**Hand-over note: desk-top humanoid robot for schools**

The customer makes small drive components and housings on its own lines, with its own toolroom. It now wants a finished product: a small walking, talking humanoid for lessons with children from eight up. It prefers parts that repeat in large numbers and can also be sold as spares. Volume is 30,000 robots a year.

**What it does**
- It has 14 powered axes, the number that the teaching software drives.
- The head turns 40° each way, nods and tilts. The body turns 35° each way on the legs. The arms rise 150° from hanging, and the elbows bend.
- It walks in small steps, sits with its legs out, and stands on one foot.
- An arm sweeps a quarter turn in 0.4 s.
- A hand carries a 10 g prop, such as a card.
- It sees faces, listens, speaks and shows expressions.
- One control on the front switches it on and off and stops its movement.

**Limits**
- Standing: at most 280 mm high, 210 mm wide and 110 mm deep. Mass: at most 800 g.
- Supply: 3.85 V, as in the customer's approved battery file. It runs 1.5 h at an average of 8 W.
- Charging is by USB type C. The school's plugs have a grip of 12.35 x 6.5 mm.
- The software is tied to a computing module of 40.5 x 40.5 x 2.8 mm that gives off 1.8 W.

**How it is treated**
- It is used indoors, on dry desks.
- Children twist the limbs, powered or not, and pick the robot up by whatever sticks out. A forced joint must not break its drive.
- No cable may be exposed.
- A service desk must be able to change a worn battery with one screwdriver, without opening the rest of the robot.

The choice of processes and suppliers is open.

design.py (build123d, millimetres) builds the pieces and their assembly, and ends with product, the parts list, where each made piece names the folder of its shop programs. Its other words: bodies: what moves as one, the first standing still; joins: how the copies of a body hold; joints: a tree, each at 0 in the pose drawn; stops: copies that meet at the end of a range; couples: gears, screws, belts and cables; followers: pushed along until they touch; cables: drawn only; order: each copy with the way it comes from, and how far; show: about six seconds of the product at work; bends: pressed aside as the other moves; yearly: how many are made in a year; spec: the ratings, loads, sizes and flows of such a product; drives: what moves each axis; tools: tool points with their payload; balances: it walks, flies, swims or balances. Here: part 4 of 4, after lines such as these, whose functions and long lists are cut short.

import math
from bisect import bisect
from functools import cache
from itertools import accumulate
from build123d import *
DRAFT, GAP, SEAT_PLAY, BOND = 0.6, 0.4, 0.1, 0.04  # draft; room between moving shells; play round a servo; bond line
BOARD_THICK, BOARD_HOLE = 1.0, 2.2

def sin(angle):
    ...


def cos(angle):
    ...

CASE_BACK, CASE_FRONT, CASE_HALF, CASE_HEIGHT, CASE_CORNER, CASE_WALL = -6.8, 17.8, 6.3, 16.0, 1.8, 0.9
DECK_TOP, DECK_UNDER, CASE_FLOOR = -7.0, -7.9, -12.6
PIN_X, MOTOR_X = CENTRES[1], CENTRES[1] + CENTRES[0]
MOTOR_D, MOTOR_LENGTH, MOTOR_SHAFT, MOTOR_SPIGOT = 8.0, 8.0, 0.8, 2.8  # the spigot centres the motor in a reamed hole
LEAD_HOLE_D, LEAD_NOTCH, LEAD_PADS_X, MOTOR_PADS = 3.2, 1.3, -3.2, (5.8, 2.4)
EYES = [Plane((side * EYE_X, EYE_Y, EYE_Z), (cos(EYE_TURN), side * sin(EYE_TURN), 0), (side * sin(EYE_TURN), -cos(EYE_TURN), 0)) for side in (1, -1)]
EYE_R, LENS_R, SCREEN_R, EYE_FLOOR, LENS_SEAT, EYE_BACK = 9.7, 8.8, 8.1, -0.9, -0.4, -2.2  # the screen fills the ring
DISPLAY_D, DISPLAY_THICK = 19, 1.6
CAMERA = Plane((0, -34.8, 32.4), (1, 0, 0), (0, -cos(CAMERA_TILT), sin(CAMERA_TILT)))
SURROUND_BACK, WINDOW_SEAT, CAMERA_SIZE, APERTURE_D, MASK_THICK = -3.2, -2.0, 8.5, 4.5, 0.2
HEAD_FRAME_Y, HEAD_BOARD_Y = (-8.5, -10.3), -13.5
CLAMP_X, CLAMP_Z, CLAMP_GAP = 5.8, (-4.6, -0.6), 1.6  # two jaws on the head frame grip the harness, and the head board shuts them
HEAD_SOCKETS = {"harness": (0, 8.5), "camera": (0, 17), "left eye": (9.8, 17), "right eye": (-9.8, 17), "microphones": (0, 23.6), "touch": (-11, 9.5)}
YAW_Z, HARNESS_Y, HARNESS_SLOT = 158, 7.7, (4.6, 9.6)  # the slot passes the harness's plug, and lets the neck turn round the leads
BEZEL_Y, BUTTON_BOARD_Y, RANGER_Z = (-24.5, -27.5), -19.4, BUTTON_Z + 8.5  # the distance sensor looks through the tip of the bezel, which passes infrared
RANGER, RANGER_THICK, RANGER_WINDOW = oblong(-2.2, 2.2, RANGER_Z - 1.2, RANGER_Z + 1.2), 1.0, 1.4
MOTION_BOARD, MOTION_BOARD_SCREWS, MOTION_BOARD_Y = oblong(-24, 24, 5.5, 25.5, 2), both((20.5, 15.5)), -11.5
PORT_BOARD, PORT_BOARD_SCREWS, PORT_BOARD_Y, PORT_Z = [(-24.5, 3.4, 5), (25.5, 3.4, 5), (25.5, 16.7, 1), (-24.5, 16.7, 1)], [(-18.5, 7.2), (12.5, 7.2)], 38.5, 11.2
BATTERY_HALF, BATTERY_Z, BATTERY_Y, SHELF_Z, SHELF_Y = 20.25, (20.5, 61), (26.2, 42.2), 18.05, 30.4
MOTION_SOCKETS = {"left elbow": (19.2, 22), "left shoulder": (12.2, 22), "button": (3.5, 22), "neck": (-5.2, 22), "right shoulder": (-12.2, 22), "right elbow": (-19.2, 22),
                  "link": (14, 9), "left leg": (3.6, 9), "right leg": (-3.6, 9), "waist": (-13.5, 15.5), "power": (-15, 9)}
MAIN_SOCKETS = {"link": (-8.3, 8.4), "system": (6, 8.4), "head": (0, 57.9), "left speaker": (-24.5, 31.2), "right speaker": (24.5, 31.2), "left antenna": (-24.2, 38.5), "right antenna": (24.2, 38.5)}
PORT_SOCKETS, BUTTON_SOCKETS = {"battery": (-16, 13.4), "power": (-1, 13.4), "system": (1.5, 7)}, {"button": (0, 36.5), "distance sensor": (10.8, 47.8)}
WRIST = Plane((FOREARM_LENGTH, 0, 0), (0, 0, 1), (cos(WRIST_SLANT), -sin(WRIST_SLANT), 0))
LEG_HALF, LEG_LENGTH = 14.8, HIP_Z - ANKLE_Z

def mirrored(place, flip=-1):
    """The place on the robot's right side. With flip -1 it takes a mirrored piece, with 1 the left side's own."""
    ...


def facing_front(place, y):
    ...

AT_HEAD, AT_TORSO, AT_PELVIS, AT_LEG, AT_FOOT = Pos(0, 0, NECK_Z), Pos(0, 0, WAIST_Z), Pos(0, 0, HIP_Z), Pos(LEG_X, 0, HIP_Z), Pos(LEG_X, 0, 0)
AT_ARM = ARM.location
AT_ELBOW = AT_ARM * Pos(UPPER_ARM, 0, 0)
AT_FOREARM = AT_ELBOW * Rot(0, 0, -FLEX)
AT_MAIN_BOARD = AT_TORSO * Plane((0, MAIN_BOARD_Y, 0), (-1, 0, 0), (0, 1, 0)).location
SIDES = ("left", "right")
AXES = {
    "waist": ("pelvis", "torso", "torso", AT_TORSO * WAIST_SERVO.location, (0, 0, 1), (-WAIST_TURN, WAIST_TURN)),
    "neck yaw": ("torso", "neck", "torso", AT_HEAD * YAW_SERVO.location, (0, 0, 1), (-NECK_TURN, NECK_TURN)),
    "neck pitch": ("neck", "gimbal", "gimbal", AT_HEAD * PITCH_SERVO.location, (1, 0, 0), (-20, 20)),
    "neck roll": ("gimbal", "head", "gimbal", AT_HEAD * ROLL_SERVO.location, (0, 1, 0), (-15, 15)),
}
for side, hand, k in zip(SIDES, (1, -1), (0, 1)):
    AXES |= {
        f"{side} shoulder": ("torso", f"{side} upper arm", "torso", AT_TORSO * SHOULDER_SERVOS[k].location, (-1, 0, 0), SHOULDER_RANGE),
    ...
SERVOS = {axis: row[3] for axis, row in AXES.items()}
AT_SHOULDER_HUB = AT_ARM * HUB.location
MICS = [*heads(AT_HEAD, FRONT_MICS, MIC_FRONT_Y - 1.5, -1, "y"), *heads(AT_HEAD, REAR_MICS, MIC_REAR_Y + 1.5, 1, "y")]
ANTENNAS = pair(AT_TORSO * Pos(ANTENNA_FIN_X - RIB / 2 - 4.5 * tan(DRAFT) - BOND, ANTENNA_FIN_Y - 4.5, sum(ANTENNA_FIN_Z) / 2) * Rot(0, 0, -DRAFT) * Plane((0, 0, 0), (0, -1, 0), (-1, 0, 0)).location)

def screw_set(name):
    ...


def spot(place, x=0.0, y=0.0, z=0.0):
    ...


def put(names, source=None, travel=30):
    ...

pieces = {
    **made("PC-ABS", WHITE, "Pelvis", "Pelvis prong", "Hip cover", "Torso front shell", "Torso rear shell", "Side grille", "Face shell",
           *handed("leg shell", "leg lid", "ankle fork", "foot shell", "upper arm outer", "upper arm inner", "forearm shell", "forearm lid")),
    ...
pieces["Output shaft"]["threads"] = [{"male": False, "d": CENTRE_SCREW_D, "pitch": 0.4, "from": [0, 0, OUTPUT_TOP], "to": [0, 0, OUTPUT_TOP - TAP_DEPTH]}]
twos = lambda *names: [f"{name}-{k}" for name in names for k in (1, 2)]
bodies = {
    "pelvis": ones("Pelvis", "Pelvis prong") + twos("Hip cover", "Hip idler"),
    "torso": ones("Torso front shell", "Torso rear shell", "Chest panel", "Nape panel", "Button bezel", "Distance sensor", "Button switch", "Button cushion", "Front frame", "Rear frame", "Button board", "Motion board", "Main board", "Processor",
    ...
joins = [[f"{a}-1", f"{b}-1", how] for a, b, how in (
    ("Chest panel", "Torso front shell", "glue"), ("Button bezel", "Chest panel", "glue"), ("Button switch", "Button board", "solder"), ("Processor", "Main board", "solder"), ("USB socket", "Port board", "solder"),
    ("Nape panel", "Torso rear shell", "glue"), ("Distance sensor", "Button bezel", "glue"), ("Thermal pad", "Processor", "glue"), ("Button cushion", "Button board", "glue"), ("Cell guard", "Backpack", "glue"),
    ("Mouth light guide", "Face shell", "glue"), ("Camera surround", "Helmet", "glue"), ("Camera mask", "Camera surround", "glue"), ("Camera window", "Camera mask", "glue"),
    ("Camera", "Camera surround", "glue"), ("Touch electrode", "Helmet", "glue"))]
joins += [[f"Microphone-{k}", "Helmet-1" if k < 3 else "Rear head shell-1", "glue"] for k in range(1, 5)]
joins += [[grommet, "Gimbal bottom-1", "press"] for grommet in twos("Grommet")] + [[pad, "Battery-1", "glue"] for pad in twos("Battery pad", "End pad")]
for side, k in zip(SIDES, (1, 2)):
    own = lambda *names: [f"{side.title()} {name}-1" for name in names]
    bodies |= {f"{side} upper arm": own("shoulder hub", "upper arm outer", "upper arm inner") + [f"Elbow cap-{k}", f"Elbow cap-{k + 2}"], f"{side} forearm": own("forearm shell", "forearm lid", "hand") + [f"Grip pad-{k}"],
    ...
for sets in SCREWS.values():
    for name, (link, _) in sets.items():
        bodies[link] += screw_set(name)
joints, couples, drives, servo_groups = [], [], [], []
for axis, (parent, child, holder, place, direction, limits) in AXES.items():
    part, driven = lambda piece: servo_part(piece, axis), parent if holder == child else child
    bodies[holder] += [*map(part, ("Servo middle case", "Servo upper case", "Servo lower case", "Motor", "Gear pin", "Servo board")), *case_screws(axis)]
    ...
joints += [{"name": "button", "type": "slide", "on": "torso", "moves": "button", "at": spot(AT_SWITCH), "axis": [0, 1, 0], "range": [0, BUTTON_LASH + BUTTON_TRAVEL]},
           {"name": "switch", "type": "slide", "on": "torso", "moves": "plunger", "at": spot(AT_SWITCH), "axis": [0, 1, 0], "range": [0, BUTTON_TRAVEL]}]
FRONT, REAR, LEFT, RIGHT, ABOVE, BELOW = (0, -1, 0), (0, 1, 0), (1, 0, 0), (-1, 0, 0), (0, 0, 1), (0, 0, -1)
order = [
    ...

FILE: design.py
    put("@hips", REAR, 50), put("@left arm", REAR, 60), put("@right arm", REAR, 60), put("@neck", REAR, 40), put(twos("Speaker"), REAR), put("Rear frame-1", REAR), put(screw_set("core"), REAR),
    put("@chest", FRONT, 70), put(screw_set("frame"), REAR), put("@main board", REAR, 20), put(screw_set("main board"), REAR, 15),
    # Each cover is held 40 off while its leads are plugged: the antennas' on the open main board, then system and power lead on the port board.
    put("@back", REAR, 40), put(screw_set("rear shell"), REAR, 15), put("@backpack", REAR, 40), put(screw_set("backpack"), REAR, 25),
    # The harness is laid between the head frame's jaws. The head board shuts them, and takes the harness and the leads of both halves of the head.
    put("@head frame", FRONT, 20), put("Head board-1", FRONT, 10), put(screw_set("head board"), FRONT, 12),
    put("@face", FRONT, 45), put(screw_set("face"), REAR, 45), put("@back of head", REAR, 45), put(screw_set("rear head"), REAR, 40),
    put("Left ear-1", LEFT, 12), put("Right ear-1", RIGHT, 12), put("Ear insert-1", LEFT, 6), put("Ear insert-2", RIGHT, 6)]


# ---------------------------------------------------------------- wiring
# Supply rails
#   USB     5 V, 2 A:      the receptacle on the port board feeds a switching charger with a power path, which fills the cell to 4.4 V and watches its thermistor. Its data pair reaches the processor.
#   Cell    3.85 V, 10 A:  battery lead to the port board (10 A fuse), power lead from there to the motion board; three cores and three contacts of 3.5 A for each pole.
#   Servo   3.85 V, 8 A lasting and 12.6 A for a second: the motion board's soft-starting switch and shunt, and a resetting fuse for each of its eight sockets.
#                          A motor draws 0.42 A at its rated torque and 0.9 A at its peak, so all 14 take 5.9 A and 12.6 A. Each servo measures its current and backs off when it is held.
#                          The switch opens when the chest button is held, on overcurrent, or when the controller's watchdog runs out.
#   System  3.85 V, 2 A:   the charger's output, by the system lead to the main board. There a buck-boost converter holds it at 3.9 V, also while the motors pull the cell down.
#                          That feeds processor and amplifiers, and by the link the motion board. The processor makes 1.8 V, and each board its 3.3 V.
#                          To switch off, the charger cuts this rail from the cell; the chest button brings it back, and resets it when it is held for ten seconds.
# Loads
#   Each motor and its angle sensor hang on the bridge and the controller of its own servo board; there are no brakes and no fans.
#   Sensor, controller and bridge work from 2.3 V, and the furthest servo keeps 2.5 V with all 14 stalled on a cell of 3.5 V.
#   Three-core bus leads: one to each elbow, each shoulder and the waist (0.75 A fuses), one chain down each leg, and one chain through neck yaw, pitch and roll (1.5 A fuses).
#   Camera, displays, microphones and touch electrode end on the head board, which has the mouth's three-colour lamp and reaches the main board by a harness of 30 micro-coaxial cores.
#   The front microphones reach the processor's PDM input, and the rear ones its I2S input through a bridge on the main board.
#   Speakers and antennas end on the main board; button, lamps, light sensor and the distance sensor's lead are on the button board, whose lead ends on the motion board.
# Every lead that crosses to the rear shell, the backpack, the face or the back of the head has a service loop, and reaches its socket with that cover 40 off.
# A lead's signal cores are drawn as one bundle, and its plugs not at all; each servo has a plug in line, and soft silicone seals its leads where they leave its case
RED, BLACK, SIGNAL, TAPE = "red rubber", "black rubber", "white rubber", "#b8741a plastic"
# Kinds of lead: the diameter of a core, and the cores.
BUS, TRUNK = (0.5, RED, BLACK, SIGNAL), (0.65, RED, BLACK, SIGNAL)  # AWG 32 to a single servo, AWG 28 all along a chain of three
PAIR, SCREENED, FLAT = (0.5, RED, BLACK), (0.7, BLACK), (0.3, TAPE)
HARNESS, SYSTEM, POWER = (0.8, RED, BLACK, SIGNAL), (1.0, RED, BLACK, SIGNAL), (0.9, *[RED] * 3, *[BLACK] * 3)  # the power cores are AWG 24
CELL = {3.4: (0.9, *[RED] * 3), 0: (0.5, SIGNAL), -3.4: (0.9, *[BLACK] * 3)}  # plus, thermistor and minus, by their place along the plug
LEAD_Z = CASE_FLOOR - 0.9
AXIS_EXIT = [(LEAD_PADS_X, 0, CASE_FLOOR - 0.3), (-1, 0, CASE_FLOOR - 1.3), (0, 0, -CASE_HEIGHT)]
END_EXIT = [(LEAD_PADS_X, 0, CASE_FLOOR - 0.3), (-5.2, 0, LEAD_Z + 0.1), (CASE_BACK - 0.3, 0, LEAD_Z)]


def on(link, place, *points):
    return [(link, Vector(spot(place, *point))) for point in points]


def flipped(run):
    return [(link.replace("left", "right"), Vector(-p.X, p.Y, p.Z)) for link, p in run]

def lead(kind, run):
    """Cores side by side along a run of points, each point passed along the circle through it and its neighbours."""
    (d, *finishes), steps = kind, [b - a for (_, a), (_, b) in zip(run, run[1:])]
    ways = [way.normalized() for way in (steps[0], *(a / a.length**2 + b / b.length**2 for a, b in zip(steps, steps[1:])), steps[-1])]
    normals = list(accumulate(ways, lambda normal, way: (normal - way * normal.dot(way)).normalized(), initial=Plane(run[0][1], z_dir=ways[0]).x_dir))[1:]
    pitch = 360 / len(finishes)
    radius = d / 2 / sin(pitch / 2) if finishes[1:] else 0
    core = lambda angle: [[link, [round(v, 2) for v in p + (normal * cos(angle) + way.cross(normal) * sin(angle)) * radius], [round(v, 3) for v in way]] for (link, p), way, normal in zip(run, ways, normals)]
    return [{"d": d, "finish": finish, "through": core(k * pitch)} for k, finish in enumerate(finishes)]


def exit_of(axis, points):
    return on(AXES[axis][2], SERVOS[axis], *points)


def into(link, board_place, at, lift=3):
    """The last straight of a lead, down into its socket."""
    return on(link, board_place, (*at, BOARD_THICK + lift), (*at, BOARD_THICK))


in_torso, in_head, in_neck, in_gimbal = (lambda *points, link=link: on(link, AT_TORSO if link == "torso" else AT_HEAD, *points) for link in ("torso", "head", "neck", "gimbal"))
to_motion = lambda name: into("torso", facing_front(AT_TORSO, MOTION_BOARD_Y), MOTION_SOCKETS[name])
to_main = lambda name, lift=3: into("torso", AT_MAIN_BOARD, MAIN_SOCKETS[name], lift)
to_port = lambda name: into("torso", facing_front(AT_TORSO, PORT_BOARD_Y), PORT_SOCKETS[name])
to_head = lambda name: into("head", facing_front(AT_HEAD, HEAD_BOARD_Y), HEAD_SOCKETS[name], 2)
to_button = lambda name, lift: on("torso", facing_front(AT_TORSO, BUTTON_BOARD_Y), (*BUTTON_SOCKETS[name], -lift), (*BUTTON_SOCKETS[name], 0))
left_runs = [
    (BUS, exit_of("left elbow", AXIS_EXIT) + on("left upper arm", AT_ELBOW, (0.3, -0.4, -10.9), (1.7, -1.1, -12), (3.5, 0.2, -12.05), (2.6, 2.8, -12.05), (-0.6, 3.7, -12.05),
                                                (-3.3, 1.9, -12.05), (-5.9, 0.15, -11.75), (-8.8, 0, -10.5), (-13, 0, -9.6))
     + on("left upper arm", AT_ARM, (18, 1.8, -7.2), (13, 0.55, -5.5), (8.5, -0.4, -4.5), (4, 0.9, -4.2)) + on("left upper arm", AT_SHOULDER_HUB, (4.5, 0, 12.2), (4.5, 0, 9.4), (4.4, -0.9, 5.5), (3.4, -3, 2.2))
     + in_torso((24.7, -4.3, 48.4), (24.7, -7.3, 50), (24.7, -11, 48.5), (24.2, -14, 42), (22.5, -16.5, 32), (19.8, -18.8, 25.5)) + to_motion("left elbow")),
    (BUS, exit_of("left shoulder", END_EXIT) + in_torso((10.5, -1.3, 60.2), (11.2, -4.5, 60.8), (11.2, -8.5, 60.6), (11, -11.5, 57), (10, -14, 42), (9.8, -17.3, 30), (11.2, -18.6, 25)) + to_motion("left shoulder")),
    (TRUNK, to_motion("left leg")[::-1] + in_torso((3.4, -17.7, 7.4), (3, -17, 4.9), (2.2, -14, 4.5), (1.3, -10.3, 4.8)) + on("pelvis", AT_PELVIS, (0.9, -8, 23), (0.8, -7.7, 19), (0, -5, 9), (0, -1.2, 3.5), (1.1, 0, 0.9), (3.5, 0, 0))
     + on("left leg", AT_LEG, (-11, 0, 0)) + exit_of("left hip", AXIS_EXIT[::-1])),
    (TRUNK, exit_of("left hip", AXIS_EXIT) + on("left leg", AT_LEG, (-6.7, -1.3, -1.6), (-8, -3.8, -7), (-9, -6.8, -14), (-9.5, -8.3, -21.5), (-6.5, -8.4, -26.5), (0, -8.3, -28.3), (5.8, -7.6, -29.7), (8, -4.3, -32.7), (6.7, -1.3, -35.6)) + exit_of("left ankle pitch", AXIS_EXIT[::-1])),
    (TRUNK, exit_of("left ankle pitch", AXIS_EXIT) + on("left leg", AT_LEG, (13, 0, -LEG_LENGTH)) + on("left ankle", AT_FOOT, (15.8, 0, 39.3), (17.9, 0, 38.4), (18.65, 0, 36), (18.6, 0, 32), (18.3, 0, 27), (17.9, 0, 23.7), (15.5, 0, 21.9), (8, 3, 17), (1, 9, 11.3), (0, 13, 10.5))
     + on("left foot", AT_FOOT, (0, 16, 10.5), (1.5, 19, 10.5), (6, 21.5, 10.5), (14.5, 22.2, 9.5), (20.5, 20.6, 8.5), (25.3, 17.2, 6.5), (27.7, 13.6, 5), (28.4, 7, 5.5), (28.5, -10, 6), (27.8, -24, 6), (24, -34.5, 7), (12, -39, 9), (3, -38.5, 10.3), (0.4, -36, 10.5))
     + exit_of("left ankle roll", AXIS_EXIT[::-1])),
    (PAIR, in_torso((26.7, 6.3, 22.5), (26.7, 8.3, 22.9), (27.2, 9.2, 26), (28, 10.8, 28.6), (28, 14.2, 28.8), (26.3, 16.2, 28.9), (24.9, 16.1, 30.3)) + to_main("left speaker", 1.8)),
    (SCREENED, on("torso", ANTENNAS[0], (0, 0, 0.3)) + in_torso((23.9, 28.3, 35.2), (23.4, 26.3, 32.3), (23.2, 28.5, 28.8), (23.2, 35, 28.2), (23.2, 40.5, 30), (23.2, 42.3, 36), (23.2, 40.5, 42), (23.2, 35, 43.5),
                                                               (23, 28.5, 42), (23.1, 22.5, 39.5)) + to_main("left antenna")),
    (FLAT, on("head", AT_HEAD * EYES[0].location, (0, 0, EYE_BACK - BOND - DISPLAY_THICK), (0, 0.6, -5.2))
     + in_head((13.3, -22.7, 16), (12.2, -23.5, 24), (11.8, -24.5, 32), (11.8, -24, 38.5), (11.8, -21.8, 40.8), (11.6, -19.7, 38.5), (11, -19.4, 30), (10, -19.2, 20.5)) + to_head("left eye")),
    (SCREENED, on("head", MICS[0], (0, 0, 1.5)) + in_head((18.3, -6, 44), (17, -3.5, 39), (14, -2, 34), (9, -2, 33.5), (6.3, -4, 38.5), (6, -8, 42.5), (6, -13.5, 42), (5, -18, 36), (1.8, -20, 27.3)) + to_head("microphones")),
    (SCREENED, on("head", MICS[2], (0, 0, 1.5)) + in_head((14.3, 15, 39.3), (12, 13.5, 35.5), (10.5, 17, 32.8), (10, 24, 31), (7, 28.5, 28), (4, 28, 24), (7, 23.5, 23.3), (13, 19, 23.3), (13, 11, 23.3), (7, 5.5, 23.3), (3, 0.5, 23.5), (1, -6, 23.6))
     + on("head", facing_front(AT_HEAD, HEAD_BOARD_Y), *((*HEAD_SOCKETS["microphones"], z) for z in (-4, 0)))),
]
runs = [(kind, side(run)) for kind, run in left_runs for side in (list, flipped)]
runs += [((0.3, finish), exit_of(axis, [(MOTOR_PADS[0], MOTOR_PADS[1] + y, CASE_FLOOR - 0.1), (MOTOR_PADS[0] + 1, 2.1 + y, LEAD_Z), (MOTOR_X - MOTOR_D / 2 + 0.3, 1.4 + y, LEAD_Z - 0.5)]))
         for axis in AXES for y, finish in ((0.7, RED), (-0.7, BLACK))]
runs += [
    (BUS, exit_of("waist", END_EXIT) + in_torso((-9.8, 0, 20.5), (-11, -0.5, 17), (-11.2, -2.5, 8.5), (-11, -7, 5), (-9.5, -14, 4.3), (-8.3, -19, 7.5), (-9.8, -20.5, 13), (-12.6, -18.5, 15.3)) + to_motion("waist")),
    (TRUNK, exit_of("neck yaw", END_EXIT) + in_torso((0, 9.5, 46), (0, 10, 42), (0, 6, 37), (-1, -6, 35), (-3, -16, 29.5), (-4.8, -18.5, 25)) + to_motion("neck")),
    (TRUNK, exit_of("neck yaw", END_EXIT) + in_torso((-0.5, 9.5, 49), (-2, 10, 53), (-2.5, 9.3, 60), (-1.3, 8, 64.5)) + in_neck((-0.9, HARNESS_Y, -25.2), (-2.3, 6.3, -22.1), (-5.3, 3.9, -21.9), (-6.8, 0.6, -22.3), (-6.7, -2.2, -19.6), (-6.4, -1.2, -15.5))
          + in_gimbal((-6.3, 0.2, -12), (-6.2, 0, -9)) + exit_of("neck pitch", END_EXIT[::-1])),
    (TRUNK, exit_of("neck pitch", END_EXIT) + in_gimbal((-6.1, 0.1, -9), (-5.2, 1.6, -10.9), (-3.1, 5, -11.3), (-1, 8.5, -10.9), (-0.1, 10, -9)) + exit_of("neck roll", END_EXIT[::-1])),
    (HARNESS, to_main("head", 1)[::-1] + in_torso((1.8, 17.2, 58.3), (5.4, 17.4, 60.6), (6.8, 13.4, 62.5), (4.7, 8.9, 63.4))
          + in_neck((3.3, 6.5, -26.6), (3.7, 5.2, -22.6), (6, 1.8, -21.6), (6.4, -2.6, -23), (4.6, -6.3, -21.3), (4.2, -5.8, -16.8), (5.2, -5.6, -12.8)) + in_gimbal((CLAMP_X, -8.7, -9.6))
          + in_head((CLAMP_X, -11.3, -7.2), *((CLAMP_X, -11.9, z) for z in CLAMP_Z), (7.6, -12.1, 2.3), (10.4, -14.4, 2.2), (9.8, -18.3, 1.8), (6.3, -21, 3.8), (2, -20.6, 7.3)) + to_head("harness")),
    (FLAT, on("head", AT_HEAD * CAMERA.location, (0, -2, SURROUND_BACK - 4.5), (0, -3.2, -8.9))
           + in_head((0, -26.5, 20), (0, -28, 9), (0, -28.3, 1), (0, -26, -1.8), (0, -23.7, 1), (0, -23.3, 9), (0, -22, 15)) + to_head("camera")),
    (SCREENED, in_head((-6, -9, 50.4), (-6.8, -11, 47), (-8.3, -15, 42), (-8, -17, 34), (-13.5, -17.6, 29.5), (-16.5, -18.5, 22), (-16.3, -19.5, 10), (-15, -21.5, 0), (-12, -23, -5), (-8.6, -23, -0.5), (-10, -21.5, 7)) + to_head("touch")),
    (BUS, to_button("button", 3)[::-1] + in_torso((3, -12.5, 37.5), (7.5, -11.5, 39.5), (7.8, -13.5, 43.5), (7.2, -16.8, 40), (6, -16.5, 32), (4, -18.5, 25.5)) + to_motion("button")),
    (FLAT, in_torso((0, BEZEL_Y[0] + RANGER_THICK, RANGER_Z), (2, -22.3, RANGER_Z + 1), (6.5, -21.6, 53.4), (9.8, -19.6, 54), (10.6, -17.7, 51.5)) + to_button("distance sensor", 1)),
    (TRUNK, to_main("link")[::-1] + in_torso((9.3, 18.4, 7.3), (12.2, 18, 4.6), (15, 13, 3.4), (16.8, 3, 3.6), (16.8, -7, 3.7), (16.2, -14, 3.7), (15.3, -18, 4.8), (14.4, -18.2, 7.7)) + to_motion("link")),
    (SYSTEM, to_port("system")[::-1] + in_torso((2.3, 29.8, 6.4), (6.5, 26.5, 5), (14, 26.2, 4.6), (20.3, 26.2, 5.8), (23, 26.2, 10.2), (20.3, 26.2, 14.6), (13, 26.4, 15.3), (4, 26.4, 13.8),
                                                (-1.8, 24.2, 11.2), (-5.2, 19.8, 9)) + to_main("system")),
    (POWER, to_port("power")[::-1] + in_torso((1.8, 31, 14.3), (9, 30.5, 15.3), (17, 30.5, 15), (21.3, 30.5, 10.6), (18, 30.5, 6), (11.5, 30.5, 7), (4.5, 30.4, 10.2), (-3, 29.6, 10.3),
                                              (-8.8, 25.5, 9.8), (-12.3, 20.3, 8.2), (-17, 17, 4.8), (-23, 13, 4.1), (-26.3, 5, 4.2), (-26.5, -7, 4.2), (-26, -15, 5), (-23, -20.3, 7.3), (-17.6, -20.3, 8.8)) + to_motion("power")),
]
for along, kind in CELL.items():
    x, z = PORT_SOCKETS["battery"]
    runs.append((kind, in_torso((x + 2.5 + along, 28.1, BATTERY_Z[0]), (x + 2.3 + along, 28.1, 18.5), (x + 0.9 + along, 29.8, 15)) + into("torso", facing_front(AT_TORSO, PORT_BOARD_Y), (x + along, z))))
cables = [core for kind, run in runs for core in lead(kind, run)]

product = {
    "name": "Alpha Mini desk-top humanoid robot",
    "yearly": 30000,
    "balances": True,
    "pieces": pieces,
    "bodies": bodies,
    "joins": joins,
    "joints": joints,
    "couples": couples,
    "followers": [{"joint": "switch", "between": ["Switch plunger-1", "Chest button-1"], "toward": -1}],
    "stops": [{"joint": "button", "at": 0, "between": ["Chest button-1", "Button bezel-1"]}],
    "bends": [["Button cushion-1", "Chest button-1"]],
    "drives": drives,
    "tools": [{"on": f"{side.title()} hand-1", "at": spot(place, -1 if side == "right" else 1, 2, 3), "payload_kg": 0.01}
              for side, place in zip(SIDES, (AT_FOREARM * WRIST.location, mirrored(AT_FOREARM * WRIST.location)))],
    "cables": cables,
    "order": order,
    "show": [
        {"move": {"right shoulder": 125, "right elbow": 5, "left shoulder": 15, "left elbow": 55, "neck yaw": -25, "neck roll": 10}, "seconds": 1.1},
        {"move": {"right shoulder": 105, "right elbow": 45, "waist": 25, "neck yaw": 20, "neck pitch": -12}, "seconds": 0.8},
        {"move": {"right shoulder": 30, "right elbow": 60, "left shoulder": 125, "left elbow": 15, "waist": -25, "neck yaw": -10, "neck pitch": 10, "neck roll": -10}, "seconds": 1.1},
        {"move": {"right hip": 55, "right ankle pitch": -45, "right ankle roll": 10, "left ankle roll": -10, "left shoulder": 60, "left elbow": 60, "right shoulder": -25, "right elbow": 5,
                  "waist": 0, "neck yaw": 0, "neck pitch": 0, "neck roll": 0}, "seconds": 1.1},
        {"move": {"right hip": 0, "right ankle pitch": 0, "left hip": 55, "left ankle pitch": -45, "right ankle roll": -10, "left ankle roll": 10,
                  "right shoulder": 60, "right elbow": 60, "left shoulder": -25, "left elbow": 5}, "seconds": 1.1},
        {"move": {axis: 0 for axis in AXES}, "seconds": 0.9}],
    "spec": {"grams": 714, "size": [None, None, 245], "volts": 3.85, "watts": 8, "run_hours": 1.5},
}
